We build industrial robots and sell them through integrators, who install them beside plastics moulding machines.
We need a floor-standing six-axis robot arm, with a gripper for flat mouldings.

1. Load: 50 kg at the tool flange, gripper included. Its centre of gravity may lie 200 mm ahead of the flange and 100 mm off its axis.
2. Reach: the wrist centre gets at least 1,850 mm from the swivel axis. The robot serves machines on every side, straight behind it too.
3. Speed: at least 160 degrees a second on the three main axes, 220 on the wrist and 320 on the tool's own axis. It works three shifts.
4. It returns to a taught point within 0.1 mm.
5. If the control fails at full speed, each main axis is stopped mechanically within 15 degrees of the end of its travel.
6. The gripper lifts a smooth 10 kg moulding, 400 by 100 mm or larger, by one face, and tells the control whether it holds it. Users re-rig it for pick-up points up to 600 mm apart.
7. Halls reach 40 degrees C, with dust and splashes: IP54.
8. Our cabinet gives three-phase 200 V, 4 kW. Air is 6 bar, through G3/8.
9. It fits our floor plate: eight M20 anchors on rectangles of 400 x 370 and 310 x 385 mm, and two 12 mm pins 230 mm apart, on a line 195 mm to the right of the anchors' centre. The tool face follows ISO 9409-1-80-6-M8.
10. One crane hook lifts it: 700 kg at most.
11. It restarts without a reference run, also after routine service.
12. We plan 300 a year, at a middle price.
13. We have turning, milling, grinding, gear cutting, sheet metal, welding, coating and assembly. Foundries, forges, moulders, extruders and drive makers supply us.

## Design

**What the load asks of each joint**

I take links of 870 mm from shoulder to elbow, then 210 up and 1,025 along to the wrist centre. The shoulder stands 145 ahead of the swivel axis. Reach is 145 + 870 + √(210² + 1,025²) = 2,061 mm.

The worst load sits 1,400 mm along from the elbow and 310 above it.

- Wrist: 490 N x √(0.375² + 0.1²) m = 190 N m, plus about 10 for the wrist itself.
- Elbow: 490 N x 1.43 m = 703 N m, plus an estimated 380 for the arm ahead of it.
- Shoulder: 490 N x 2.30 m = 1,130 N m, plus an estimated 1,750 for the empty arm.

**Three choices that shape the arm**

| Question | Option | At the brief's limits | Result |
|---|---|---|---|
| Weight on the shoulder | Drive alone | 2,880 of 3,136 N m rated | Holds, but runs near its rating on three shifts |
| | Counterweight 0.4 m behind | 700 N m needs 178 kg | Takes the robot past 700 kg |
| | Spring balancer | Leaves about 2,180 N m | Chosen |
| Wrist motors | Two of them in the wrist | 8 kg moved out 0.9 m adds 70 N m at the elbow | Uses up most of the elbow's margin |
| | All three behind the elbow's gear case, with shafts | Needs bevel gears | Chosen |
| End stop of the swivel | Fixed 20 mm tooth, 40 mm lug, radius 243 | Costs 14 degrees of the turn | Leaves a gap straight behind |
| | Tooth that slides 38 mm each way | Keeps 360 degrees | Chosen |

**Drives**

Each joint has a servo motor with a brake and an absolute encoder, and a cycloidal reducer whose own bearings carry the next link. On axis 5 a ball bearing across the wrist helps. Joint torque is motor torque x ratio x 0.85, capped by what the reducer bears.

| Axis | Ratio | Needed, N m | Rated / peak, N m | Speed, deg/s |
|---|---|---|---|---|
| 1 | 116.2 | acceleration only | 919 / 2,766 | 180 |
| 2 | 118.5 | 2,180 | 3,136 / 7,840 | 178 |
| 3 | 121 | 1,080 | 1,183 / 2,952 | 178 |
| 4 | 84.4 | 200 | 230 / 789 | 250 |
| 5 | 88.5 | 200 | 241 / 612 | 250 |
| 6 | 68.8 | 49 | 187 / 612 | 360 |

The stretched arm, with its load at the flange, holds an estimated 2,500 J at 180 deg/s, so its inertia is about 507 kg m². Axis 1 brings it to speed in 3.14 x 507 / 2,766 = 0.6 s.

The roll reducer sees about 670 N m of tilt at rest and bears 1,660.

**The balancer**

Three nested springs pull a pin 55 mm from the shoulder axis. With the arm upright, pin, shoulder and barrel lie in line, so the springs help whichever way it leans. At level they pull about 13 kN on a lever of 53 mm, which gives about 700 N m. At 135 degrees the pull is 17.6 kN. The rod's eye runs on a roller bearing that bears 75 kN at rest.

**Links**

The lower arm is a closed box of about 228 x 80 mm with 9 mm walls. The full shoulder moment gives about 11 MPa there, so stiffness and casting set the wall. The forearm is a tube that tapers from about 120 to 100 mm. It is stressed most about a third of the way out, where some 560 N m gives 8 MPa. Cast A356-T6 endures about 60, so aluminium is enough.

**Shafts through the forearm**

Axis 5 uses a hollow shaft, and axis 6 a 12 mm shaft inside it. On end bearings alone, 754 mm apart, the inner shaft would whirl near 2,600 rpm, but it runs at about 4,200. Two steady bearings cut the longest span to 363 mm and raise that to 11,000 rpm.

**Stopping a runaway**

On axis 1 a turret lug pushes a dog along a rod. At 181 degrees the dog leaves a sensor, which opens the stop circuit. At 182 it meets a pad backed by a steel tube. With the load 200 mm ahead of the flange, the arm holds about 250 J more than the 2,500 above, and motor and gears hold about 300. A tube that folds by 30 mm at about 80 kN takes 2,400 J. That would leave the brake 650 J in 8 degrees, or 4,700 N m at a joint whose motor is rated for 919. So the tube is 58 mm long and should fold by 3,050 / 80 = 38 mm, which stops the arm by about 191 degrees without the brake. Axes 2 and 3 have polyurethane stops.

**Materials and processes at 300 a year**

Sand moulds, laser cutting and machining suit this volume; dies would not pay.

| Pieces | Material | Process | What it asks of the shape |
|---|---|---|---|
| Base, turret, lower arm, elbow housing, cradle, barrel | Ductile iron | Sand casting, milling | Draft, stock on faces, openings where there are cores |
| Forearm, wrist body, bend housing, cheek, barrel cap, user box | Aluminium A356 | Sand casting, milling | The same |
| Roll plate, flange plate, gripper plate, cup holders | Aluminium 6061-T6 | Milling; the holders are sawn first | Flat stock |
| Ten spur gears | 42CrMo4 | Hobbing, nitriding | Room for the hob to run out |
| Drive shafts, balancer rod, crank pin | 42CrMo4 | Turning, grinding | Plain steps |
| Tool flange, cartridge, spring plate, stop pins | C45 | Turning | Round forms |
| Covers and hose guides; guards | DC01; S235 | Laser; guards also folded | Constant thickness |
| Gripper rails | 6063-T6 | Sawing | Square ends |
| Crush tubes | S235 | Sawing | Plain tube |

We grind no gear flanks. Nitriding needs no quench, so the hobbed teeth stay true. Motors, reducers, bearings, seals, bevel gears and pneumatics are bought.

**Gripper**

The frame is of slotted rails, 660 and 690 mm long. On a shared 350 mm bar the cups couldn't stand 600 mm apart, so each has a holder of its own. It slides in the bottom rail's rear slot, as brackets block the one underneath, and two M8 screws clamp it. Three 80 mm cups at 140 mm pitch span 360 mm and hold 615 N sideways. A 10 kg part at 2.5 m feels 247 N outward at full swivel speed, 131 N from the 0.6 s ramp and 98 N of weight. At the end of the ramp that makes √(247² + 131² + 98²) = 296 N. Even if all of it acts sideways, the margin is 2.1. The cups share one open distributor, so the vacuum switch reports a grip only when all three seal.

**Cables and hoses**

The cables rise through a 62 mm tube on axis 1, with half a metre to twist in. The harness hangs in a low loop behind the turret, climbs the lower arm in conduit and loops freely past the elbow. No motor cable enters the wrist. A hose outside the forearm takes air and signals to the gripper.

**Assembly and service**

The order is base and turret, lower arm, balancer, elbow, forearm, wrist, then gripper. Three M12 screws through the barrel's cap push the springs in while the rod is pinned or freed. Every gear room has a grease inlet and an outlet. A small board takes a fresh battery pack before the old one comes off, so positions survive.

**Check against the brief**

1. Load: to be tested. The rated torques hold it at rest on all axes but the third, where it isn't shown: the 9% in hand rests on estimated masses. If weighing uses that up, motor 3 must grow, and above 1,225 N m its reducer too. The bearings of the two wrist reducers have still to be checked for tilt.
2. Reach: met, 2,061 mm against 1,850. Swivel is ±180 degrees.
3. Speeds: motors and ratios give 178, 250 and 360 deg/s at the slowest axis of each group. Lifting the full load that fast takes more than the rated power of motors 2 and 3, so motor heat and three-shift life must be worked out over the work cycle, then tested; a motor or reducer that falls short must grow.
4. 0.1 mm: to be tested. The spur stage of axis 1 alone allows 0.06 mm of play at full reach. The other axes' play must be added up, and gears or reducers with less play fitted if it comes to too much.
5. Runaway: axis 1 should stop about 11 degrees past its travel, to be tested with the load 200 mm ahead of the flange. Missed on axes 2 and 3, whose stops take only the speed that the brakes leave. Both need crushable stops and overrun sensors too, worked out for full speed with gravity helping; this may cost heavier lugs and some travel.
6. Gripper: the signal is met. So is the grip while only the swivel moves, 615 N against 296, for a part held over its middle; the other axes' motion has still to be added, and may ask for more cups. The rail allows the re-rigging: the holders are 60 mm wide, so on the 660 mm rail the outer cups move out to 660 - 60 = 600 mm apart. The two longer hoses for that aren't in the model yet and must be added.
7. IP54 and 40 degrees C: to be tested.
8. Voltage and air port: met, with 200 V motors and a G3/8 inlet. The 4 kW can only hold as an average, to be tested: lifting the full load at top speed takes 2,180 x 3.1 / 0.85 = 8 kW at the shoulder alone. If 4 kW is also the peak, this is missed. Can the cabinet bear such peaks? If not, the amplifiers need a feed limited to 4 kW with a capacitor bank behind it, sized from the work cycle.
9. Floor plate and tool face: met, with eight 22 mm holes on 400 x 370 and 310 x 385 mm, two of 12 mm 230 apart and 195 to the right, and six M8 threads on an 80 mm circle.
10. Mass: arm and gripper are set at 565 kg without the balancer. With it I estimate 625 kg, to be weighed. The turret has an M16 thread for a lifting eye that bears 700 kg in a straight pull; the pose for that has still to be found.
11. Restart: met. The 7.2 Ah pack feeds the encoders' 0.1 mA for 72,000 hours, and is changed without a gap.
12. Price: not costed; to be worked out before release.

Four more weak spots stay open. With the gripper's hose fitted, programs must keep axes 4 and 6 within half a turn; is that enough for the buyer? The wrist axes have software limits only; axis 5 needs a hard stop. At full bend, 2 mm remain between two cast surfaces; one must be machined back. After a hit on axis 1, tube, dog and rod must be renewed; should a spare set come with the robot?

**Open points**

- The model that follows doesn't yet contain the crushable stops and overrun sensors of axes 2 and 3, the hard stop of axis 5 or the gripper's two longer hoses, nor the limited feed and capacitor bank that 8 may require.
- Point 5 holds up the release of the whole robot.
- Point 8, the half turn of axes 4 and 6 and the spare set wait for the buyer's answer.

design.py (build123d, millimetres) builds the pieces and their assembly, and ends with product, the parts list, where each made piece names the folder of its shop programs. Its other words: bodies: what moves as one, the first standing still; joins: how the copies of a body hold; joints: a tree, each at 0 in the pose drawn; stops: copies that meet at the end of a range; loops: pins that close a linkage; couples: gears, screws, belts and cables; followers: pushed along until they touch; springs: their two ends; cables: drawn only; order: each copy with the way it comes from, and how far; show: about six seconds of the product at work; stands: false if it is held, hung or bolted down; mounted: what a wall, door or bench holds; pushed: stays until it is moved on; yearly: how many are made in a year; spec: the ratings, loads, sizes and flows of such a product; drives: what moves each axis; tools: tool points with their payload; tolerances: datums, sizes and fits that matter, by piece. Part 1 of 6:

FILE: design.py
"""Six-axis handling robot, 50 kg, with a spring balancer and a vacuum gripper frame."""

import math
from bisect import bisect
from collections import namedtuple
from functools import cache
from itertools import accumulate, pairwise

from build123d import *


# ---------------------------------------------------------------- kinds of size
# A plane's z points out of the metal. Points of a profile are (r, z), with a third number for the corner: a radius, or a chamfer if negative.
Holes = namedtuple("Holes", "plane points d depth kind sink drilled point", defaults=("drill", None, None, None))  # kind: drill, tap, tap through, ream, ream out (down to the drill's point); sink: counterbore (d, depth); drilled: the depth of a tap drill that goes on as a passage; point: the angle of a drill that isn't carbide
Seat = namedtuple("Seat", "plane steps")  # bores (d, depth) from the mouth inward; a depth of 0 is a spot face
Flat = namedtuple("Flat", "plane length width height corner", defaults=(13, 10))  # a milled face, or the floor of a pocket of that height
Spigot = namedtuple("Spigot", "plane d length clear")  # a round seat, milled free out to the diameter clear
Backface = namedtuple("Backface", "plane d clear")  # the far side of a flange, faced from d out to clear
Sheet = namedtuple("Sheet", "plane thick outline holes flaps", defaults=((), ()))  # holes: (x, y, d), or (x, y, length, width, radius)
Flap = namedtuple("Flap", "start end side outline holes", defaults=((),))  # folded square, up (1) or down (-1), along an edge of the sheet
Bolts = namedtuple("Bolts", "pcd count d start")
Gear = namedtuple("Gear", "module teeth width eased", defaults=(0,))  # eased: modules off each tooth, beyond the usual backlash
Bevel = namedtuple("Bevel", "module teeth width bore key hub back nose")
Bearing = namedtuple("Bearing", "bore d width")
Circlip = namedtuple("Circlip", "d thick groove slot wide")  # DIN 471 and DIN 472
Key = namedtuple("Key", "width length sunk")  # DIN 6885, square
Motor = namedtuple("Motor", "side flange pilot bolts length shaft reach key ring")
Stack = namedtuple("Stack", "rotor d length turns spare")  # a motor's laminations: across the rotor and the stator, their length, how far the end turns stand out, and the room to each bearing
Reducer = namedtuple("Reducer", "flange thick bolts pilot pilot_length body body_end out out_z out_bolts")

X, Y, Z = Vector(1, 0, 0), Vector(0, 1, 0), Vector(0, 0, 1)
PITCH = {3: 0.5, 4: 0.7, 5: 0.8, 6: 1, 8: 1.25, 10: 1.5, 12: 1.75, 13.16: 1.337, 16: 2, 16.66: 1.337, 18: 1, 20: 2.5, 25: 1.5}
CLEARANCE = {3: 3.4, 4: 4.5, 5: 5.5, 6: 6.6, 8: 9, 10: 11, 12: 13.5, 16: 17.5, 20: 22}
HEAD = {3: (5.5, 2.5), 4: (7, 3), 5: (8.5, 4), 6: (10, 5), 8: (13, 6), 10: (16, 8), 12: (18, 10), 16: (24, 14), 20: (30, 17)}  # ISO 4762: across, key
BUTTON = {3: 5.7, 4: 7.6, 5: 9.5, 6: 10.5, 8: 14}  # ISO 7380
WASHER, WASHER_THICK = {6: 12, 8: 15}, 1.6  # ISO 10644, captive
G14, G38, SOCKET_THREAD, CONDUIT_THREAD = 13.16, 16.66, 18, 25  # ISO 228 G1/4 and G3/8, M18 x 1, M25 x 1.5
STOCK, DRAFT, LEAD_IN, DRILL_POINT = 3, 2, 0.5, 140
OVER, SPANS = 9, 20  # how far a cut reaches above its plane; the spans of half a lofted section


def facing(way, x=0, y=0, z=0):
    return Plane((x, y, z), x_dir=Y if way.X else X, z_dir=way)


def polar(radius, angle):
    return radius * math.cos(math.radians(angle)), radius * math.sin(math.radians(angle))


def circle_of(bolts):
    return [polar(bolts.pcd / 2, bolts.start + k * 360 / bolts.count) for k in range(bolts.count)]


def corners_of(x, y):
    return [(x, y), (-x, y), (-x, -y), (x, -y)]


def zero_hole(way, x=0, y=0, z=0, d=6):
    """One of two reamed holes across a joint; a setting gauge goes into both when the axis stands at zero"""
    return Holes(facing(way, x, y, z), [(0, 0)], d, d, "ream out")


def warm_seat(bearing):
    """The bore in aluminium that still grips a steel ring at 80 degrees C."""
    return round(bearing.d * (1 - 0.0007), 2)


def tip_d(gear):
    return gear.module * (gear.teeth + 2)


def k5(bearing):
    """The middle of k5, for an inner ring that turns under its load."""
    return bearing.bore + 0.005


# ---------------------------------------------------------------- axes
SHOULDER_X, SHOULDER_Z, ARM_LENGTH, ELBOW_RISE, FOREARM_LENGTH, WRIST_LENGTH = 145, 540, 870, 210, 1025, 175
BASE_HEADING, SWIVEL, LEAN, FOREARM_PITCH, ROLL, BEND, TWIST = 55, 125, 33, 15, -66, 33, 62

# ---------------------------------------------------------------- bought drives
SWIVEL_MOTOR = Motor(130, 12, 110, Bolts(145, 4, 8, 45), 215, 22, 50, Key(6, 32, 3.5), (114, 2))
SHOULDER_MOTOR = Motor(180, 18, 114.3, Bolts(200, 4, 12, 45), 208, 35, 45, Key(10, 30, 6), (124, 3))
ELBOW_MOTOR = Motor(130, 12, 110, Bolts(145, 4, 8, 45), 165, 22, 40, Key(6, 25, 3.5), (114, 2))
ELBOW_STACK = Stack(82, 120, 78, 8, 1.5)  # tooth-wound, with its end turns round the bearings' hubs and a flat brake; its 11.5 N m ask 14 kPa of the air gap
SHOULDER_STACK = Stack(120, 168, 96, 10, 1.5)  # built in the same way
STACKS = {SHOULDER_MOTOR: SHOULDER_STACK, ELBOW_MOTOR: ELBOW_STACK}
WRIST_MOTOR = Motor(80, 8, 70, Bolts(90, 4, 6, 45), 175, 16, 35, Key(5, 20, 3), (73, 1.5))
MOTOR_PILOT, SHAFT_COLLAR = 4, 6  # length of the pilot; where the shaft's shoulder stands
SWIVEL_REDUCER = Reducer(347, 32, Bolts(323, 12, 12, 22.5), 300, 20, 300, 47, 260, 62, Bolts(222, 12, 16, 15))
SHOULDER_REDUCER = Reducer(325, 30, Bolts(304, 16, 12, 11.25), 284, 22, 284, 46, 245, 58, Bolts(205, 12, 16, 15))
ELBOW_REDUCER = Reducer(221, 22, Bolts(204, 16, 10, 11.25), 186, 18, 186, 37, 160, 47, Bolts(128, 12, 12, 15))
ROLL_REDUCER = Reducer(160, 22, Bolts(147, 16, 6, 11.25), 132, 10, 136, 36, 110, 44, Bolts(86, 12, 8, 15))
WRIST_REDUCER = Reducer(126, 16, Bolts(114, 8, 6, 22.5), 100, 10, 102, 33, 84, 38, Bolts(64, 12, 6, 15))
SWIVEL_RATIO, SHOULDER_RATIO, ELBOW_RATIO, ROLL_RATIO, WRIST_RATIO = 35, 118.5, 121, 37, 59
CRANKS = {SWIVEL_REDUCER: (87, 38), SHOULDER_REDUCER: (63, 48), ELBOW_REDUCER: (42, 31)}  # radius to the cranks, and of their gears
CLOCKING = {SWIVEL_REDUCER: (-111, 10), SHOULDER_REDUCER: (102.5, 10), ELBOW_REDUCER: (64, 10), ROLL_REDUCER: (40, 6), WRIST_REDUCER: (-20, 6)}  # x and d of the dowel in each carrier
# These dowels are diamond pins: the pilot centres the carrier, whose hole may lie 0.14 further in or out, or 0.09 in the wrist
DIAMONDS = {10: (9.94, 2, 8), 8: (7.96, 1.6, 6.4), 6: (5.96, 1.2, 4.8)}  # by the shank: the head over its lands, a land's width, the head over its tips
DOWEL_ZONE = 0.02  # the position tolerance of the holes for round dowels, which must go into two pieces at once
CARRIER_WAYS = {SWIVEL_REDUCER: (62, 0, 8), SHOULDER_REDUCER: (0, -72, 8), ELBOW_REDUCER: (0, 38, 8), WRIST_REDUCER: (18, 0, 5)}  # x, y and d of the way out for spent grease
SWIVEL_HUB, ROLL_HUB, WRIST_STUB = 90, 45, 14  # input ends that take a gear
KEY_4, TWIST_KEY, KEY_5, KEY_8, KEY_10 = Key(4, 10, 2.5), Key(4, 14, 2.5), Key(5, 12, 3), Key(8, 12, 5), Key(10, 18, 6)
KEYWAY_TOP = 0.3  # room over a key
B6801, B6001, B6203, B6805, B6906, B6810, B6818 = Bearing(12, 21, 5), Bearing(12, 28, 8), Bearing(17, 40, 12), Bearing(25, 37, 7), Bearing(30, 47, 9), Bearing(50, 65, 7), Bearing(90, 115, 13)
B6701, B6900, B6806, B6006, B6010 = Bearing(12, 18, 4), Bearing(10, 22, 6), Bearing(30, 42, 7), Bearing(30, 55, 13), Bearing(50, 80, 16)
CLIP_30 = Circlip(30, 1.5, 28.6, 1.6, 3.5)
BORE_CLIP_28, BORE_CLIP_47 = Circlip(28, 1.2, 29.4, 1.3, 2.9), Circlip(47, 1.75, 49.5, 1.85, 4.4)
TUBE_SEAL, SHAFT_SEAL, BEND_SEAL = Bearing(70, 90, 10), Bearing(30, 47, 7), Bearing(55, 70, 8)
LIP_PRELOAD = 0.18  # of the seals in motors and reducers, whose lips face the grease
GRIP, BEARING_GRIP, STOP_GRIP, CRANK_GRIP = 0.02, 0.005, 0.04, 0.06  # the interference of a keyed gear or a diamond pin, a bearing's bore on a nominal shaft, a stop pin and the crank pin
SLIDING_PLAY, BOND, END_PLAY = 0.03, 0.02, 0.3  # the ring that turns under its load is fast; the other slides on, with end play. BOND: room for retaining compound
GEAR_SHIM, PEEL_SHIM = 0.3, 0.5  # nominal; chosen at assembly from the measured mounting distances
TUBE_RING, CARTRIDGE_RING, PILOT_CORD = (76, 2), (65, 2), 2  # O-rings: bore, cord
STOP_D, STOP_SUNK, BUMPER_D, BUMPER_LENGTH = 30, 44, 64, 36  # a steel pin in a polyurethane sleeve, for what speed the brakes leave
STOP_PIN = [(0, -STOP_SUNK), ((STOP_D + STOP_GRIP) / 2, -STOP_SUNK, -1), ((STOP_D + STOP_GRIP) / 2, BUMPER_LENGTH, -1), (0, BUMPER_LENGTH)]
# The shop grinds no flanks, so the spur gears are finish-hobbed from heat-treated steel and sent out for nitriding, which needs no quench and leaves the teeth true.
# Their flanks see 640 MPa at the most
BACKLASH = 0.02  # modules off each tooth: 0.10 mm in the mesh of axis 1, which is 0.06 mm at full reach, and 0.06 mm in the meshes of axes 4 and 6
BEND_EASE = 0.03  # more off the bend pinion, whose gear is centred through roll plate, reducer and roll gear
INPUT_WALL = 14  # what the screw of an input gear clamps
POWER_LEADS = {SWIVEL_MOTOR: 15, SHOULDER_MOTOR: 20, ELBOW_MOTOR: 13, WRIST_MOTOR: 8}  # four cores of 4, 10, 2.5 and 0.75 mm2, and a brake pair
HARNESS_D, LONG_ENCODER_LEAD, ENCODER_LEAD, EARTH_LEAD, AIR_HOSE = 28, 7, 6, 6, 8
# the cables through axis 1: d, their place across the clamp in the base, and their place in the turret's seal
Riser = namedtuple("Riser", "d clamp seal")
RISERS = {"harness": Riser(HARNESS_D, 20, (-4, -11)), "motor 1": Riser(POWER_LEADS[SWIVEL_MOTOR], -8, (-11, 14)), "motor 2": Riser(POWER_LEADS[SHOULDER_MOTOR], -30, (10, 12)),
          "encoder 1": Riser(LONG_ENCODER_LEAD, -48, (-22, 3)), "encoder 2": Riser(LONG_ENCODER_LEAD, -58, (23, -2))}
ENCODER_SOCKET, ENCODER_PLUG = (14, 26, 13), (28, 76, 16)  # in the end of the elbow's encoder: x, y, d; its angled plug


def clocking_hole(reducer, plane, spare=0):
    x, d = CLOCKING[reducer]
    return Holes(plane, [(x, 0)], d, d + spare, "ream")


def aimed(holes, target):
    """The last of these holes, turned so that the tips of its diamond pin point to a place on the same face."""
    start, end = (holes.plane.from_local_coords(p) for p in (holes.points[-1], target))
    return holes._replace(plane=Plane(start, x_dir=end - start, z_dir=holes.plane.z_dir), points=[(0, 0)])


def grease_outlet(plane, depth):
    """In line with the way through a wrist reducer's carrier."""
    return Holes(plane, [CARRIER_WAYS[WRIST_REDUCER][:2]], 6, depth, "tap through")


# ---------------------------------------------------------------- base; its underside is bedded on the floor plate in liquid gasket
FOOT_SIDE, FOOT_HEIGHT, DRUM_RADIUS, DRUM_HEIGHT, BASE_WALL = 455, 28, 199, 256, 13
BOX_END, BOX_HALF, BOX_HEIGHT, WEB_UNDER, WEB_TOP = -380, 154, 250, 180, 205
WEB_HOLE, BASE_LEAN, TURRET_UNDER = 62, math.tan(math.radians(1.2)), 262
SWIVEL_OUT_Z = TURRET_UNDER - SWIVEL_REDUCER.out_z
TUBE_D, TUBE_BORE, TUBE_COLLAR, TUBE_TOP = 70, 62, (92, 6), 345
TUBE_BUSH_BORE, TUBE_BUSH_FLANGE, TUBE_BUSH_LENGTH = 56, (78, 7), 22
PANEL_Z, PANEL_SIZE, PANEL_SHEET, WINDOW = 126, (264, 226), 4, (220, 182, 16)
# The stop of axis 1 lies in a trough of the box's roof. The square flank of the turret's lug pushes a dog along a rod: at 181 degrees either way its flag leaves the overrun sensor, and at 182 it meets a pad.
# Behind the pad a steel tube folds at 80 kN over 38 mm. That takes the 3050 J of the stretched arm, its load and its drive at full speed; lug and tooth still overlap by 20. After a hit, tube, dog and rod are renewed
DOG_X, DOG_Z, DOG_ROD_D, DOG_ROD_LENGTH, DOG_RING = -243, 240, 25, 304, (25, 3)
DOG_WIDTH, DOG_LENGTH, DOG_FOOT, DOG_BACK, DOG_TOP, DOG_TOOTH, DOG_FLAG, DOG_TRAVEL = 38, 68, 24, 20, 50, 20, 5, 38  # foot, back and top count from the rod
CRUSH_TUBE, STOP_PAD = (32, 3, 58), (36, 3)  # d, wall, length; d, thickness
TROUGH_HALF, TROUGH_WIDTH, KERB_TOP = DOG_LENGTH / 2 + DOG_TRAVEL + STOP_PAD[1] + CRUSH_TUBE[2], 52, 259
TROUGH = Flat(facing(Z, DOG_X, 0, DOG_Z - DOG_FOOT), TROUGH_WIDTH, 2 * TROUGH_HALF, 50)
DOG_OUTLINE = [(x, END_PLAY - DOG_FOOT if z < 0 else DOG_TOP, 1) for x, z in corners_of(DOG_WIDTH / 2, 1)]
DOG_STEPS = [Flat(facing(Y * side, DOG_FLAG + 5, side * DOG_TOOTH / 2, DOG_BACK + 20), DOG_WIDTH + 10, 40, DOG_LENGTH / 2, 6) for side in (1, -1)]  # leave the tooth and the flag standing
DOG_BORE = Seat(facing(Y, y=DOG_LENGTH / 2), [(DOG_ROD_D, DOG_LENGTH + 1)])
DOG_GROOVE, DOG_GROOVE_AT = Circlip(DOG_ROD_D, DOG_RING[1], 30, 4, 0), 10  # for the O-ring whose friction keeps the dog where the lug leaves it
DOG_ROD_HOLE = Holes(facing(Y, DOG_X, BOX_HALF, DOG_Z), [(0, 0)], DOG_ROD_D, 2 * BOX_HALF + 1, "ream")
DOG_ROD_LOCK = Holes(facing(Z, DOG_X, TROUGH_HALF + 10, KERB_TOP), [(0, 0)], 5, KERB_TOP - DOG_Z - DOG_ROD_D / 2, "tap through")
TROUGH_DRAIN = Holes(facing(Y, DOG_X + 13, BOX_HALF, DOG_Z - DOG_FOOT + 3.5), [(0, 0)], 6, BOX_HALF - TROUGH_HALF)
POST_X, POST_Z, POST_D, POST_TOP, POST_JOURNAL, POST_SUNK, POST_BOSS_D = -300, 260, 70, 338, 30, 16, 56
POST_SPIGOT = POST_SUNK - 0.5  # ends short of its seat's floor, so that the post bears on its shoulder
SENSOR_Z, SENSOR_LENGTH = 18, 80  # lies across the post, flush with its front, 3 from the flag
CLAMP_X, CLAMP_Y, CLAMP_Z, CLAMP_SIZE = -273, 70, 120, (24, 164, 20)  # the harness clamp hangs on two pillars under the trough; the size of one half
BASE_UNDERSIDE = Flat(facing(-Z, (BOX_END + FOOT_SIDE / 2) / 2), 640, 480)
ANCHOR_HOLES = Holes(facing(Z, z=FOOT_HEIGHT), corners_of(200, 185) + corners_of(155, 192.5), 22, FOOT_HEIGHT, sink=(40, 2))  # M20 anchors
BASE_PIN_HOLES = Holes(facing(-Z), [(115, 195), (-115, 195)], 12, FOOT_HEIGHT, "ream")
BASE_SEAT = Seat(facing(Z, z=WEB_TOP), [(290, 0), (SWIVEL_REDUCER.out, WEB_TOP - SWIVEL_OUT_Z), (TUBE_COLLAR[0], WEB_TOP - SWIVEL_OUT_Z + TUBE_COLLAR[1]),
                                        (TUBE_BUSH_FLANGE[0], WEB_TOP - SWIVEL_OUT_Z + TUBE_COLLAR[1] + TUBE_BUSH_FLANGE[1]), (TUBE_D, 30)])
DRUM_RIM = Seat(facing(Z, z=DRUM_HEIGHT), [(2 * DRUM_RADIUS, 0)])
BASE_BOLT_HOLES = Holes(facing(-Z, z=WEB_UNDER), circle_of(SWIVEL_REDUCER.out_bolts), CLEARANCE[16], SWIVEL_OUT_Z - WEB_UNDER, sink=(28, 1))
BASE_REAR = Flat(facing(-X, BOX_END, 0, BOX_HEIGHT / 2), 330, 280)
PANEL = facing(-X, BOX_END, 0, PANEL_Z)
PANEL_HOLES = Holes(PANEL, corners_of(122, 102) + [(0, 102), (0, -102), (122, 0), (-122, 0)], 6, 8, "tap")
POST_SEAT = Seat(facing(Z, POST_X, 0, POST_Z), [(POST_D + 4, 0), (POST_JOURNAL, POST_SUNK)])
GLAND_HOLE = Holes(facing(Z, -345, -62, BOX_HEIGHT), [(0, 0)], G14, BASE_WALL + 1, "tap through", (24, 2))  # for the sensor's lead
CLAMP_HOLES = Holes(facing(-Z, CLAMP_X, 0, CLAMP_Z - 1), [(0, CLAMP_Y), (0, -CLAMP_Y)], 8, 19, "tap", (30, 1))
EARTH_HOLE = Holes(facing(-Z, -325, -32, BOX_HEIGHT - 22), [(0, 0)], 6, 13, "tap", (24, 1))
POST_BOLT_HOLE = Holes(facing(-Z, POST_X, 0, BOX_HEIGHT - BASE_WALL - 1), [(0, 0)], CLEARANCE[12], POST_Z + STOCK - BOX_HEIGHT + BASE_WALL + 1, sink=(24, 1))
BASE_DOWEL_HOLE = clocking_hole(SWIVEL_REDUCER, facing(Z, z=SWIVEL_OUT_Z))
DRAIN_X, DRAIN_Z = 195.5, 189.5
DRAIN_WELL = Holes(BASE_DOWEL_HOLE.plane, [CARRIER_WAYS[SWIVEL_REDUCER][:2]], CARRIER_WAYS[SWIVEL_REDUCER][2], 7)
DRAIN_PORT = Holes(facing(X, DRAIN_X, 0, DRAIN_Z), [(0, 0)], G14, 12, "tap", drilled=138)
BASE_ZERO = zero_hole(-Y, 0, -194, 244)

# ---------------------------------------------------------------- turret
DISC_RADIUS, RING_RADIUS, RING_SEAT_Y, MOTOR_2_Y, PEDESTAL_TOP, PEDESTAL_SIDE = 220, 194, -30, 55, 415, 140
SWIVEL_PINION, SWIVEL_GEAR, SWIVEL_GEAR_Z, MOTOR_1_ANGLE = Gear(2.5, 25, 24), Gear(2.5, 83, 20), 298, 112.5
MOTOR_1_AT = polar(SWIVEL_GEAR.module * (SWIVEL_PINION.teeth + SWIVEL_GEAR.teeth) / 2, MOTOR_1_ANGLE)
PAD_X, PAD_Y, PAD_Z, PAD_SIZE, LUG_TOP, BUMPER_AT, BUMPER_Y = -60, -178, 346, (150, 96), 762, (-105, 510), -42
DISC = [(0, TURRET_UNDER - STOCK), (DISC_RADIUS, TURRET_UNDER - STOCK), (DISC_RADIUS, 276, 8), (176, 305, 20), (152, 313, 14), (132, 344, 20), (0, 350)]
NECK_D, NECK_TOP, NECK_BORE, SEAL_LENGTH, SEAL_SQUEEZE = 96, 362, 76, 16, 1.6  # holds the seal of the cables
LUG_REACH, LUG_WIDTH, LUG_HEIGHT = 253, 40, 34  # pushes the stop dog
BUFFER_SIZE, BUFFER_Y, BUFFER_Z, BUFFER_LUG = (40, 25), -61, 321, (150, 192)  # meets the lower arm at 137 degrees; the lug's rear and front
ARM_RELIEF = Plane(Rot(0, 0, -30) * Pos(205, 0, TURRET_UNDER) * Rot(0, 60, 0))  # bevels the disc, so that the lower arm clears it with the buffer squeezed
DOG_RELIEF = Plane(Rot(0, 0, 120) * Pos(DISC_RADIUS, 0, TURRET_UNDER + LUG_HEIGHT) * Rot(0, 120, 0))  # bevels the lower corner of the motor's pedestal, which passes over the stop dog
RING = [(0, -29), (135, -29), (137, 0), (146, 3), (160, 4), (163, 41), (RING_RADIUS - 2, 39, 6), (RING_RADIUS, -30), (RING_RADIUS - 2, -65, 10), (168, -66, 4), (163, -75, 5), (141, -76, 3), (136, -88), (0, -91)]
RING_WEB = [(52, 320), (62, 400), (SHOULDER_X, 470), (300, 440), (205, 290), (150, 285)]
TURRET_UNDERSIDE = Seat(facing(-Z, z=TURRET_UNDER), [(2 * DISC_RADIUS + 2, 0), (SWIVEL_REDUCER.pilot, 22), (270, 34), (224, 58), (B6818.d, 70 + END_PLAY), (108, 71), (TUBE_SEAL.d, 82), (NECK_BORE, NECK_TOP - TURRET_UNDER + 2)])
DOG_LUG_FACE = Flat(facing(-Z, (DISC_RADIUS + LUG_REACH) / 2, 0, TURRET_UNDER), 50, 56)
TURRET_BOLT_HOLES = Holes(TURRET_UNDERSIDE.plane, circle_of(SWIVEL_REDUCER.bolts), 12, 24, "tap")
MOTOR_1_FACE = Flat(facing(Z, *MOTOR_1_AT, PEDESTAL_TOP), 156, 156)
MOTOR_1_SEAT = Seat(MOTOR_1_FACE.plane, [(SWIVEL_MOTOR.pilot, 6)])
MOTOR_1_HOLES = Holes(MOTOR_1_FACE.plane, circle_of(SWIVEL_MOTOR.bolts), 8, 16, "tap")
PINION_SEAT = Seat(facing(Z, *MOTOR_1_AT, 340), [(92, 0), (B6010.d, 22)])
RING_PLANE = facing(-Y, SHOULDER_X, RING_SEAT_Y, SHOULDER_Z)
RING_SEAT = Seat(RING_PLANE.offset(38), [(2 * RING_RADIUS + 2, 0), (332, 38), (SHOULDER_REDUCER.pilot, 62), (250, 78)])
RING_HOLES = Holes(RING_PLANE, circle_of(SHOULDER_REDUCER.bolts), 12, 24, "tap")
MOTOR_2_SEAT = Seat(facing(Y, SHOULDER_X, MOTOR_2_Y, SHOULDER_Z), [(280, 0), (SHOULDER_MOTOR.pilot, 46)])
MOTOR_2_HOLES = Holes(MOTOR_2_SEAT.plane, circle_of(SHOULDER_MOTOR.bolts), 12, 24, "tap")
MOTOR_GUARD_HOLES = Holes(MOTOR_2_SEAT.plane, [(-42, -118), (0, -118), (42, -118)], 8, 14, "tap")
PAD_FACE = Flat(facing(-Y, PAD_X, PAD_Y, PAD_Z), 160, 100)
PAD_HOLES = Holes(PAD_FACE.plane, corners_of(56, 26), 16, 30, "tap")
PAD_PIN_HOLES = Holes(PAD_FACE.plane, [(-28, 26), (28, -26)], 16, 22, "ream out", point=118)
BUMPER_SEAT = Seat(facing(-Y, BUMPER_AT[0], BUMPER_Y, BUMPER_AT[1]), [(BUMPER_D + 8, 0), (STOP_D, STOP_SUNK)])  # meets the lower arm at -92 degrees
BUFFER_HOLE = Holes(Plane((BUFFER_LUG[1] + BUFFER_Y * math.tan(math.radians(DRAFT)), BUFFER_Y, BUFFER_Z), x_dir=Z, z_dir=Vector(*polar(1, -DRAFT))), [(0, 0)], 10, 20, "tap")
EYE_SEAT = Seat(facing(Z, SHOULDER_X, 10, LUG_TOP), [(90, 0)])
EYE_HOLE = Holes(EYE_SEAT.plane, [(0, 0)], 16, 28, "tap")  # for a lifting eye DIN 580 M16, 700 kg
SWIVEL_GREASE_SEAT = Seat(facing(Z, -67, -84, 342), [(20, 0)])
SWIVEL_GREASE_HOLE = Holes(SWIVEL_GREASE_SEAT.plane, [(0, 0)], 6, 10, "tap", drilled=25)
TURRET_ZEROS = [zero_hole(-Y, 0, -DISC_RADIUS, 268), zero_hole(X, SHOULDER_X + RING_RADIUS - 1.5, -50, SHOULDER_Z)]
STOP_RIB = [(-134, 316), (-68, 330), (-68, 510), (-122, 515)]
SHOULDER_GREASE_HOLES = Holes(MOTOR_2_SEAT.plane, [(110, 0)], 6, 10, "tap")
SHOULDER_GREASE_WAYS = Holes(MOTOR_2_SEAT.plane, SHOULDER_GREASE_HOLES.points, 5, 45)

# ---------------------------------------------------------------- lower arm
HUB_RADIUS, HEAD_RADIUS, ARM_PARTING, ARM_WALL = 150, 110, -135, 9
HUB_Y, HUB_FLOOR, HUB_OUTSIDE = RING_SEAT_Y - SHOULDER_REDUCER.out_z, -120, -165
ELBOW_SEAT_Y = -58
HEAD_Y, HEAD_FLOOR, HEAD_OUTSIDE = ELBOW_SEAT_Y - ELBOW_REDUCER.out_z, -130, -182
# along the arm, rear, front, outer side, inner side, fullness, parting
ARM_ROWS = [(50, -112, 122, -159, -93, 6, ARM_PARTING), (150, -78, 144, -163, -88, 6, ARM_PARTING), (280, -68, 160, -165, -85, 6, ARM_PARTING), (410, -72, 148, -168, -86, 6, ARM_PARTING),
            (540, -77, 124, -176, -93, 6, ARM_PARTING), (680, -85, 95, -180, -101, 6, ARM_PARTING), (770, -92, 80, -179, -105, 5, ARM_PARTING), (840, -92, 78, -175, -110, 4.5, ARM_PARTING)]
ARM_ROOM = (170, 750)
STOP_BOSS = [(10, 206, 12), (82, 190, 12), (112, 222, 20), (135, 275, 20), (128, 305, 16), (10, 305, 22)]
STOP_HOLLOW = [(23, 218, 10), (78, 206, 10), (101, 230, 10), (120, 275, 10), (116, 292, 8), (23, 292, 14)]
ARM_PAD, ARM_PAD_Y = [(-68, 615, 8), (45, 615, 8), (45, 700, 8), (-68, 700, 8)], -94
CORE_PLUG = (36, 7, 1.2)  # d, height, sheet
CORE_SEAT = Seat(facing(Y, 25, -96, 560), [(CORE_PLUG[0] + 8, 0), (CORE_PLUG[0], 11)])
CRANK_RADIUS, CRANK_BOSS_Y, CRANK_SHANK = 55, -200, 45
CRANK_BOSS = [(0, HUB_FLOOR + 5), (38, HUB_FLOOR + 5), (36, CRANK_BOSS_Y - STOCK), (0, CRANK_BOSS_Y - STOCK)]
CLIP_X, CLIP_Y, CLIP_STATIONS, CLIP_REACH, CONDUIT_D = -84, -123, (270, 360), 28, 35  # the lower clip clears the cradle's pad with the bumper squeezed
# Above the rear clips the conduit winds onto the arm's outer side, clear of the elbow's stop, which lands on the rear
SIDE_CLIP_X, SIDE_CLIP_Y, SIDE_CLIP_Z, CLIP_BOSS_D = -42, -184, 560, 30
HUB_SEAT = Seat(facing(Y, y=HUB_Y + 5), [(310, 0), (SHOULDER_REDUCER.out, 5)])
HUB_HOLES = Holes(facing(-Y, y=HUB_FLOOR), circle_of(SHOULDER_REDUCER.out_bolts), CLEARANCE[16], HUB_Y - HUB_FLOOR, sink=(26, 2))
HEAD_SEAT = Seat(facing(Y, 0, HEAD_Y + 5, ARM_LENGTH), [(230, 0), (ELBOW_REDUCER.out, 5)])
HEAD_HOLES = Holes(facing(-Y, 0, HEAD_FLOOR, ARM_LENGTH), circle_of(ELBOW_REDUCER.out_bolts), CLEARANCE[12], HEAD_Y - HEAD_FLOOR, sink=(20, 2))
HUB_RIM = Seat(facing(-Y, y=HUB_OUTSIDE), [(310, 0)])
HUB_COVER_HOLES = Holes(HUB_RIM.plane, circle_of(Bolts(268, 6, 5, 0)), 5, 10, "tap")
HEAD_RIM = Seat(facing(-Y, 0, HEAD_OUTSIDE, ARM_LENGTH), [(230, 0)])
HEAD_COVER_HOLES = Holes(HEAD_RIM.plane, circle_of(Bolts(184, 6, 5, 0)), 5, 10, "tap")
CRANK_SEAT = Seat(facing(-Y, -CRANK_RADIUS, CRANK_BOSS_Y), [(82, 0), (CRANK_SHANK, 66)])
CRANK_BOLT_HOLE = Holes(facing(Y, -CRANK_RADIUS, HUB_Y - 3), [(0, 0)], CLEARANCE[20], 43, sink=(32, 21))
HUB_DOWEL_HOLE, HEAD_DOWEL_HOLE = clocking_hole(SHOULDER_REDUCER, facing(Y, y=HUB_Y)), clocking_hole(ELBOW_REDUCER, facing(Y, 0, HEAD_Y, ARM_LENGTH))
ARM_ZEROS = [zero_hole(X, HUB_RADIUS - 1, -105), zero_hole(-X, 1 - HEAD_RADIUS, -120, ARM_LENGTH)]
CLIP_FACES = [Flat(facing(-X, CLIP_X, CLIP_Y, z), 70, 50) for z in CLIP_STATIONS]
CLIP_HOLES = Holes(facing(-X, CLIP_X, CLIP_Y), [(0, -z) for z in CLIP_STATIONS], 6, 9, "tap")
SIDE_CLIP_SEAT = Seat(facing(-Y, SIDE_CLIP_X, SIDE_CLIP_Y, SIDE_CLIP_Z), [(CLIP_BOSS_D + 8, 0)])
SIDE_CLIP_HOLE = Holes(SIDE_CLIP_SEAT.plane, [(0, 0)], 6, 8, "tap")
# The grease of axes 2 and 3 comes in on the motor's side, passes the reducer and its carrier, and leaves through hub and head
ARM_DRAIN_WELLS = [Holes(facing(Y, 0, y, z + CARRIER_WAYS[reducer][1]), [(0, 0)], CARRIER_WAYS[reducer][2], 13) for reducer, y, z in ((SHOULDER_REDUCER, HUB_Y, 0), (ELBOW_REDUCER, HEAD_Y, ARM_LENGTH))]
ARM_DRAIN_PORTS = [Holes(facing(way, 0, well.plane.origin.Y - well.depth, z), [(0, 0)], G14, 12, "tap", drilled=abs(z - well.plane.origin.Z) + 5)
                   for well, way, z in zip(ARM_DRAIN_WELLS, (-Z, Z), (2 - HUB_RADIUS, ARM_LENGTH + HEAD_RADIUS - 1))]
HUB_COVER = Sheet(HUB_RIM.plane, 2, 282, [(-CRANK_RADIUS, 0, 78), *[(*p, CLEARANCE[5]) for p in HUB_COVER_HOLES.points]])
HEAD_COVER = Sheet(HEAD_RIM.plane, 2, 198, [(*p, CLEARANCE[5]) for p in HEAD_COVER_HOLES.points])

# ---------------------------------------------------------------- balancer; along the barrel, sizes count from its trunnions
TRUNNION_X, BALANCER_Y, BARREL_D, BARREL_BORE, BARREL_FRONT, BARREL_REAR, BARREL_FLOOR = -60, -310, 204, 182, 85, -188, 66
PIN_D, TRUNNION_HALF, CRADLE_HALF, CRADLE_WALL, CRADLE_RADIUS, TRUNNION_SEAT = 30, 108, PAD_Y - BALANCER_Y, 20, 55, 45
LONG_BUSH, SHORT_BUSH, RUNNING_PLAY = Bearing(30, 34, 30), Bearing(30, 34, 15), 0.05
ROD_LENGTH, ROD_THREAD, EYE_RADIUS, EYE_WIDTH, EYE_NECK, PISTON_THICK = 255, 20, 39, 36, 60, 16
EYE_BEARING, EYE_RING_WIDTH, CRANK_WASHER = Bearing(30, 55, 34), 33, (13, 40, 6)  # sealed rollers, greased through the eye; they bear 75 kN at rest, against 17.6 at most
# Three nested springs, the middle one wound left-handed, pull 5 kN with the lower arm upright and 13 kN with it level. There they give 700 N m,
# two fifths of the moment of the empty arm; the drive holds arm and payload without them. They are of silicon-chromium steel, and shot-peened.
OUTER_SPRING, INNER_SPRING, CORE_SPRING = (18, 176, 4.25, 264), (14, 134, 5.75, 274), (11, 100, 7.75, 270)  # wire, outside, active coils, free length
SPRING_STEP = 4  # the steps of the spring plate centre the inner two, and the core spring stands on the first
CRANK_AT = Vector(SHOULDER_X, SHOULDER_Z) - Vector(*polar(CRANK_RADIUS, LEAN))
ROD_REACH = (CRANK_AT - Vector(TRUNNION_X, SHOULDER_Z)).length
BARREL_TILT = math.degrees(math.asin((SHOULDER_Z - CRANK_AT.Y) / ROD_REACH))
PISTON_AT = ROD_REACH - EYE_NECK - ROD_LENGTH
SPRING_LENGTH = BARREL_FLOOR - PISTON_AT
BAND_D, BAND_START = 208, 50  # a raised band round the barrel's front
BARREL_SKIN = [(0, BARREL_REAR - 5), (BARREL_BORE / 2 - 2, BARREL_REAR - 5), (BARREL_D / 2 + 3, BARREL_REAR - 2.5), (BARREL_D / 2 + 3, BARREL_REAR + 16), (BARREL_D / 2, BARREL_REAR + 22),
               (BARREL_D / 2, BAND_START - 3), (BAND_D / 2, BAND_START), (BAND_D / 2, BARREL_FRONT - 10, 10), (30, BARREL_FRONT - 3), (27, BARREL_FRONT + STOCK), (0, BARREL_FRONT + STOCK + 2)]
BARREL_ROOM = [(0, BARREL_REAR - 50), (BARREL_BORE / 2, BARREL_REAR - 50), (BARREL_BORE / 2, BARREL_FLOOR, 3), (28, BARREL_FLOOR, 3), (26, BARREL_FRONT - LONG_BUSH.width, 2), (14, BARREL_FRONT - LONG_BUSH.width), (14, BARREL_FRONT + 40), (0, BARREL_FRONT + 40)]
BARREL_MOUTH = Seat(facing(-Z, z=BARREL_REAR), [(220, 0), (BARREL_BORE + 3, 5)])
CAP_BOLTS = Bolts(198, 6, 6, 30)
BARREL_HOLES = Holes(BARREL_MOUTH.plane, circle_of(CAP_BOLTS), 6, 11, "tap")
ROD_SEAT = Seat(facing(Z, z=BARREL_FRONT), [(64, 0), (LONG_BUSH.d, LONG_BUSH.width + 2)])
BARREL_SEATS = [Seat(facing(Y * side, y=side * TRUNNION_HALF), [(84, 0), (SHORT_BUSH.d, 22)]) for side in (1, -1)]
CAP_SKIN = [(0, -4 - STOCK), (109, -4 - STOCK), (108, 21, 7), (84, 25, 60), (19, 30), (0, 30)]
CAP_ROOM = [(0, -35), (81, -35), (83, -4 - STOCK), (79, 16, 10), (20, 20), (0, 20)]
CAP_SPIGOT = Spigot(facing(-Z, z=-4), BARREL_BORE + 2.9, 4, 226)
CAP_FACE = Seat(CAP_SPIGOT.plane, [(226, 0)])
CAP_HOLES = Holes(facing(Z, z=22), circle_of(CAP_BOLTS), CLEARANCE[6], 22, sink=(11, 11))
CAP_VENT = Seat(facing(Z, z=27), [(50, 0), (44, 10)])
JACK_HOLES = Holes(facing(Z, z=25.5), circle_of(Bolts(144, 3, 12, 0)), 12, 23.5, "tap through")  # three screws push the spring plate in, to pin the eye or to free it
JACK_BOSS_D = 26
CRADLE_BEAM = [(-190, 320), (-255, 354, 40), (-395, 378, 40), (-441, 425), (-428, 450), (-415, 418, 12), (-205, 418, 12), (-193, 450)]
CRADLE_FOOT = Flat(facing(Y, TRUNNION_X, PAD_Y, 442), 180, 330)
CRADLE_SEATS = [Seat(facing(Y * side, TRUNNION_X, BALANCER_Y + side * CRADLE_HALF, SHOULDER_Z), [(120, 0), (TRUNNION_SEAT, CRADLE_WALL + 4)]) for side in (1, -1)]
TRUNNION_BOLTS, TRUNNION_FLANGE = Bolts(66, 4, 8, 45), (88, 8)
CRADLE_TAPS = [Holes(seat.plane, circle_of(TRUNNION_BOLTS), 8, 12, "tap") for seat in CRADLE_SEATS]
CRADLE_HOLES = Holes(PAD_FACE.plane.offset(CRADLE_WALL + 4), PAD_HOLES.points, CLEARANCE[16], CRADLE_WALL + 4, sink=(26, 3))
CRADLE_PIN_HOLES = Holes(facing(Y, PAD_X, PAD_Y, PAD_Z), [(x, -y) for x, y in PAD_PIN_HOLES.points], PAD_PIN_HOLES.d, 15, "ream")
TRUNNION_REACH = CRADLE_HALF - TRUNNION_HALF - 0.2
TRUNNION_PIN = [(0, -TRUNNION_REACH - 14), ((PIN_D - RUNNING_PLAY) / 2, -TRUNNION_REACH - 14, -1), ((PIN_D - RUNNING_PLAY) / 2, -TRUNNION_REACH), (TRUNNION_SEAT / 2 - 0.02, -TRUNNION_REACH, -1), (TRUNNION_SEAT / 2 - 0.02, 0),
                (TRUNNION_FLANGE[0] / 2, 0), (TRUNNION_FLANGE[0] / 2, TRUNNION_FLANGE[1], -1), (0, TRUNNION_FLANGE[1])]
EYE_FACE = CRANK_BOSS_Y - BALANCER_Y - EYE_BEARING.width / 2
CRANK_END = EYE_FACE + EYE_BEARING.width - 1  # short of the inner ring's face, so that the washer clamps the ring
CRANK_COLLAR, CRANK_SUNK = (70, 10), 62  # a screw draws the collar onto its boss with 170 kN
CRANK_PIN = [(0, -CRANK_SUNK), ((CRANK_SHANK + CRANK_GRIP) / 2, -CRANK_SUNK, -1), ((CRANK_SHANK + CRANK_GRIP) / 2, 0), (CRANK_COLLAR[0] / 2, 0), (CRANK_COLLAR[0] / 2, CRANK_COLLAR[1]), (21, EYE_FACE),
             (k5(EYE_BEARING) / 2, EYE_FACE), (k5(EYE_BEARING) / 2, CRANK_END, -1), (0, CRANK_END)]
CRANK_THREAD = Holes(facing(-Z, z=-CRANK_SUNK), [(0, 0)], 20, 34, "tap")
CRANK_END_THREAD = Holes(facing(Z, z=CRANK_END), [(0, 0)], 12, 22, "tap")
ROD = [(0, -42), (ROD_THREAD / 2, -42, -1.5), (ROD_THREAD / 2, 0), ((PIN_D - RUNNING_PLAY) / 2, 0, -0.5), ((PIN_D - RUNNING_PLAY) / 2, ROD_LENGTH, -0.5), (ROD_THREAD / 2, ROD_LENGTH), (ROD_THREAD / 2, ROD_LENGTH + 26, -1.5), (0, ROD_LENGTH + 26)]
ROD_RELIEFS = [(16.4, -5, 0), (16.4, ROD_LENGTH, ROD_LENGTH + 5)]  # DIN 76 thread reliefs: d, from, to
PISTON = [(10.25, -PISTON_THICK), (30, -PISTON_THICK), (62, -11), (89, -11, -1), (89, 0, -1), (52, 0), (52, SPRING_STEP, -1), (38, SPRING_STEP), (38, 2 * SPRING_STEP, -1),
          (16, 2 * SPRING_STEP), (16, 0), (10.25, 0)]
EYE_OUTLINE = [(0, 0, EYE_RADIUS), (-EYE_NECK + 4, 14, 4), (-EYE_NECK + 4, -14, 4)]
EYE_BORE = Seat(facing(Z, z=EYE_WIDTH), [(EYE_BEARING.d - GRIP, (EYE_WIDTH + EYE_RING_WIDTH) / 2), (EYE_BEARING.d - 4, EYE_WIDTH + 1)])
EYE_THREAD = Holes(facing(-X, -EYE_NECK, 0, EYE_WIDTH / 2), [(0, 0)], ROD_THREAD, EYE_NECK - EYE_BEARING.d / 2 + 1, "tap through")
EYE_GREASE_HOLE = Holes(facing(-Y, 0, -EYE_RADIUS, EYE_WIDTH / 2), [(0, 0)], 6, EYE_RADIUS - EYE_BEARING.d / 2, "tap through")

# ---------------------------------------------------------------- elbow
ELBOW_RING_RADIUS, MOTOR_3_Y, CASE_REAR, CASE_FLOOR, CASE_FRONT, CASE_TOP = 138, 15, 200, 218, 280, 288
ELBOW_RING = [(0, -8), (76, -8), (78, 3), (108, 3), (111, 25), (ELBOW_RING_RADIUS - 1, 25, 4), (ELBOW_RING_RADIUS, -22), (ELBOW_RING_RADIUS - 1, -42, 8), (121, -43, 3), (117, -53, 5), (94, -54, 3), (89, -76), (0, -77)]
ELBOW_PARTING, ELBOW_LEFT, ELBOW_RIGHT, ELBOW_WALL = -36, 70, -76, 11
ELBOW_BODY = [(100, -84, 12), (165, -84, 60), (CASE_FRONT + 5.8, -34, 6), (CASE_FRONT + 5.8, 125), (CASE_REAR - 8, 125), (CASE_REAR - 8, 88, 10), (100, 88, 12)]
ELBOW_WEB = [(30, -132), (165, -80), (CASE_REAR + 10, 60), (CASE_REAR + 10, 100), (50, 126)]
ELBOW_HOLLOW = [(128, -66, 12), (165, -66, 40), (CASE_FRONT - 14, -24, 10), (CASE_FRONT - 14, 72, 12), (128, 72, 12)]
CASE_OUTLINE = [(-82, 78, 16), (104, 78, 16), (104, -102, 16), (-82, -102, 16)]  # about the forearm's axis
TWIST_PINION, TWIST_GEAR, BEND_PINION, BEND_GEAR, ROLL_PINION, ROLL_GEAR = Gear(1.5, 30, 14), Gear(1.5, 30, 12), Gear(1.5, 32, 14, BEND_EASE), Gear(1.5, 48, 12), Gear(1.5, 32, 14), Gear(1.5, 73, 12)
TWIST_GEAR_X, BEND_GEAR_X, ROLL_GEAR_X = CASE_FLOOR + 6, CASE_FLOOR + 26, CASE_FLOOR + 46
WRIST_STAGES = [(ROLL_PINION, ROLL_GEAR, -46.5), (BEND_PINION, BEND_GEAR, 25), (TWIST_PINION, TWIST_GEAR, 146)]  # and the angle at which each motor stands
WRIST_MOTORS_AT = [polar(a.module * (a.teeth + b.teeth) / 2, angle) for a, b, angle in WRIST_STAGES]
ELBOW_PLANE = facing(-Y, y=ELBOW_SEAT_Y)
ELBOW_SEAT = Seat(ELBOW_PLANE.offset(22), [(284, 0), (228, 22), (ELBOW_REDUCER.pilot, 42), (160, 56)])
ELBOW_HOLES = Holes(ELBOW_PLANE, circle_of(ELBOW_REDUCER.bolts), 10, 21, "tap")
MOTOR_3_SEAT = Seat(facing(Y, y=MOTOR_3_Y), [(190, 0), (ELBOW_MOTOR.pilot, 42)])
MOTOR_3_HOLES = Holes(MOTOR_3_SEAT.plane, circle_of(ELBOW_MOTOR.bolts), 8, 16, "tap")
ELBOW_GREASE_HOLE = Holes(facing(-Z, 0, -30, -ELBOW_RING_RADIUS), [(0, 0)], 6, 10, "tap", drilled=58.5)
ELBOW_ZERO = zero_hole(-X, 0.5 - ELBOW_RING_RADIUS, -68)
CASE_BACK = [Flat(facing(-X, CASE_REAR, 11, ELBOW_RISE + 32), 220, 132), Flat(facing(-X, CASE_REAR, 67, ELBOW_RISE - 50), 108, 100)]
WRIST_MOTOR_SEATS = [Seat(facing(-X, CASE_REAR, y, ELBOW_RISE + z), [(WRIST_MOTOR.pilot, 5), (55, 20)]) for y, z in WRIST_MOTORS_AT]
WRIST_MOTOR_HOLES = [Holes(seat.plane, circle_of(WRIST_MOTOR.bolts), 6, 10, "tap") for seat in WRIST_MOTOR_SEATS]
CENTRE_TAIL_X, TAIL_BOSS_D = TWIST_GEAR_X - 2, 34  # a boss on the case's floor holds the centre shaft's tail, so the twist gear runs between two bearings
CENTRE_TAIL_SEAT = Seat(facing(X, CENTRE_TAIL_X, 0, ELBOW_RISE), [(TAIL_BOSS_D + 6, 0), (B6900.d, B6900.width + 0.5)])
CASE_FACE = Flat(facing(X, CASE_FRONT, 11, 125), 220, 360)
CASE_SCREWS, CASE_PINS = [(-67, 63), (89, 63), (91, -14), (89, -87), (8, -88), (-67, -87)], [(-68, -45), (60, 67)]
CASE_HOLES = Holes(facing(X, CASE_FRONT, 0, ELBOW_RISE), CASE_SCREWS, 8, 19, "tap")
CASE_PIN_HOLES = Holes(CASE_HOLES.plane, CASE_PINS, 8, 12, "ream")
CASE_ROOF = Flat(facing(Z, (CASE_REAR + CASE_FRONT) / 2, 11, CASE_TOP), 110, 220)
ELBOW_GUARD_HOLES = Holes(CASE_ROOF.plane, [(-22, -62), (-22, 0), (-22, 62)], 6, 9, "tap")
CASE_GREASE_HOLE = Holes(CASE_ROOF.plane, [(12, -21)], 6, 19, "tap through")
JUNCTION_FACE = Flat(facing(Y, 192, ELBOW_LEFT, 4), 200, 190)
JUNCTION_WINDOW, JUNCTION_PLANE = (96, 84, 14), facing(Y, 190, ELBOW_LEFT, 18)
JUNCTION_HOLES = Holes(JUNCTION_PLANE, corners_of(56, 50), 5, 12, "tap through")
STOP_Y, BOSS_D, CONDUIT_AT, BUSHING_D, BUSHING_LENGTH = -120, 52, (189, 90), 40, 27
STOP_SEATS = [Seat(facing(-Y, x, STOP_Y, z), [(BOSS_D + 10, 0), (STOP_D, STOP_SUNK)]) for x, z in ((250, 102.5), (247.5, 230))]  # meet the lower arm just beyond -80 and 206 degrees
CONDUIT_WAY = Seat(facing(-Y, CONDUIT_AT[0], ELBOW_RIGHT - 16, CONDUIT_AT[1]), [(BOSS_D + 6, 0), (BUSHING_D, BUSHING_LENGTH + 2)])  # behind the first stop, where the lower arm never comes
CONDUIT_ROOM, CONDUIT_HUMP = ([(CONDUIT_AT[0] - r, 50), (CONDUIT_AT[0] + r, 50), (CONDUIT_AT[0] + r, CONDUIT_AT[1] + r, r - 4), (CONDUIT_AT[0] - r, CONDUIT_AT[1] + r, r - 4)] for r in (23, 35))
USER_PLANE, USER_WINDOW = facing(X, CASE_FRONT, 14, 26), (70, 60, 14)
USER_SCREWS = [(-70, -36), (-70, 58), (42, 58)]
USER_HOLES = Holes(USER_PLANE, USER_SCREWS, 6, 10, "tap")
USER_BOX, USER_LENGTH, USER_LEAN, USER_WALL, USER_FLANGE = (108, 98), 114, 23, 6, 8
USER_FRONT = Plane((0, 0, USER_LENGTH), x_dir=X, z_dir=Vector(0, *polar(1, 90 + USER_LEAN)))
USER_FACE, USER_BACK = Flat(USER_FRONT, 120, 130), Flat(facing(-Z, -12, 10), 170, 150)
USER_SIDE = Seat(facing(-X, -USER_BOX[0] / 2 - 4, 0, 52), [(50, 0)])

USER_PORTS = [Holes(USER_FRONT, [(20, 24), (20, -14)], SOCKET_THREAD, 10, "tap through"), Holes(USER_SIDE.plane, [(0, 0)], CONDUIT_THREAD, 13, "tap through")]
USER_FEET = Holes(facing(Z, z=USER_FLANGE), USER_SCREWS, CLEARANCE[6], USER_FLANGE, sink=(12, 1))
ROLL_PLATE_THICK, ROLL_OUT_X = 22, CASE_FRONT + 18
ROLL_GEAR_HUB, ROLL_HUB_FRONT, REAR_BEARING_X = 62, CASE_FRONT + 10, BEND_GEAR_X + BEND_GEAR.width + 2  # the hollow shaft's rear bearing lies in the roll gear's hub, right beside the bend gear
ROLL_SEAT = Seat(facing(Z, z=ROLL_PLATE_THICK), [(ROLL_REDUCER.out, ROLL_PLATE_THICK - 18), (ROLL_GEAR_HUB + 2, ROLL_PLATE_THICK + 7.5)])
ROLL_PLATE_HOLES = Holes(ROLL_SEAT.plane, CASE_SCREWS, CLEARANCE[8], ROLL_PLATE_THICK, sink=(16, 10))
ROLL_OUT_HOLES = Holes(facing(-Z), circle_of(ROLL_REDUCER.out_bolts), CLEARANCE[8], 18, sink=(16, 10))
ROLL_PIN_HOLES = Holes(facing(-Z), [(x, -y) for x, y in CASE_PINS], 8, 10, "ream")
ROLL_PINION_SEAT = Seat(facing(-Z, *WRIST_MOTORS_AT[0]), [(B6806.d, B6806.width + END_PLAY), (38, B6806.width + 1.5)])
ROLL_DOWEL_HOLE = clocking_hole(ROLL_REDUCER, facing(Z, z=ROLL_OUT_X - CASE_FRONT))
ROLL_ZERO = zero_hole(Y, 0, CASE_OUTLINE[0][1], ROLL_PLATE_THICK / 2)
# one split grommet takes the leads with their plugs on; its bores (x, y, d): the power leads of motors 3 to 6, their encoder leads, and the earth
GROMMET_CUT, JUNCTION_Y = (0, -20, 84, 36, 8), 25
LEAD_WAYS = [(30, -29, POWER_LEADS[ELBOW_MOTOR]), *[(x, -29, POWER_LEADS[WRIST_MOTOR]) for x in (-12, 9, -33)], *[(x, -11, ENCODER_LEAD) for x in (-17, -1, 15, 31)], (-33, -11, EARTH_LEAD)]
JUNCTION_EARTH = Holes(JUNCTION_PLANE, [(0, 50)], 6, 12, "tap through")
JUNCTION_SIZE, JUNCTION_TAPS = (84, 30, 48), Holes(facing(-Z), [(-36, 0), (36, 0)], 4, 10, "tap")
JUNCTION_COVER = Sheet(JUNCTION_PLANE, 3, [(x, y, 8) for x, y in corners_of(65, 59)], [
    *[(*p, CLEARANCE[holes.d]) for holes in (JUNCTION_HOLES, JUNCTION_EARTH) for p in holes.points], GROMMET_CUT, *[(x, JUNCTION_Y, CLEARANCE[4]) for x, _ in JUNCTION_TAPS.points]])

# ---------------------------------------------------------------- black guards: each lies along its top's underside
GUARD_SHEET, GUARD_Z = 4, 637
TAB_Y = MOTOR_2_Y + 2 * GUARD_SHEET
MOTOR_GUARD = Sheet(facing(Z, z=GUARD_Z), GUARD_SHEET, [(-132, 20), (-60, 20, 6), (-60, TAB_Y + 1, 6), (90, TAB_Y + 1), (90, TAB_Y), (200, TAB_Y), (200, TAB_Y + 1), (272, TAB_Y + 1, 6), (272, 263), (-131, 263), (-132, 262)], flaps=[
    Flap((272, 263), (-131, 263), -1, [(0, 165, 4), (168, 165, 10), (215, 191, 10), (403, 191, 4)]),
    Flap((-132, 262), (-132, 20), -1, [(0, 191, 4), (242, 191, 4)]),
    Flap((90, TAB_Y), (200, TAB_Y), 1, [(0, 26, 6), (110, 26, 6)], [(SHOULDER_X - 90 + x, SHOULDER_Z - y - GUARD_Z - 2 * GUARD_SHEET, CLEARANCE[8]) for x, y in MOTOR_GUARD_HOLES.points])])
ELBOW_GUARD = Sheet(facing(Z, z=CASE_TOP), GUARD_SHEET, [(22, -80), (232, -80, 6), (232, 173), (23, 173), (22, 172)], [(CASE_ROOF.plane.origin.X + x, CASE_ROOF.plane.origin.Y + y, CLEARANCE[6]) for x, y in ELBOW_GUARD_HOLES.points], [
    Flap((232, 173), (23, 173), -1, [(0, 185, 4), (209, 185, 4)]),
    Flap((22, 172), (22, -80), -1, [(0, 75, 4), (252, 75, 4)])])

# ---------------------------------------------------------------- forearm and its shafts; sizes count from above the elbow's axis
FOREARM_REAR, COLLAR_X, COLLAR_D, COLLAR_THICK, FOREARM_FLANGE = ROLL_OUT_X + ROLL_REDUCER.out_z, -235, 136, 18, 20
FOREARM_FRONT, REAR_SEAL_X = FOREARM_LENGTH + COLLAR_X, FOREARM_REAR + 21
COLLAR_BOLTS, CARTRIDGE_FLANGE, CARTRIDGE_PILOT = Bolts(119, 8, 8, 22.5), (84, 10), 68
FOREARM_SKIN = [(0, FOREARM_REAR - 5), (61, FOREARM_REAR - 5), (ROLL_REDUCER.flange / 2, FOREARM_REAR - 2.5), (ROLL_REDUCER.flange / 2, FOREARM_REAR + FOREARM_FLANGE + 2), (61.5, FOREARM_REAR + FOREARM_FLANGE + 3.5, 1.5), (60, 405, 300), (55, 490, 900), (50, FOREARM_FRONT - 70, 60),
                (51, FOREARM_FRONT - COLLAR_THICK - 3.5, 2), (COLLAR_D / 2, FOREARM_FRONT - COLLAR_THICK - 2), (COLLAR_D / 2, FOREARM_FRONT + 2), (34, FOREARM_FRONT + 5.5), (0, FOREARM_FRONT + 5.5)]
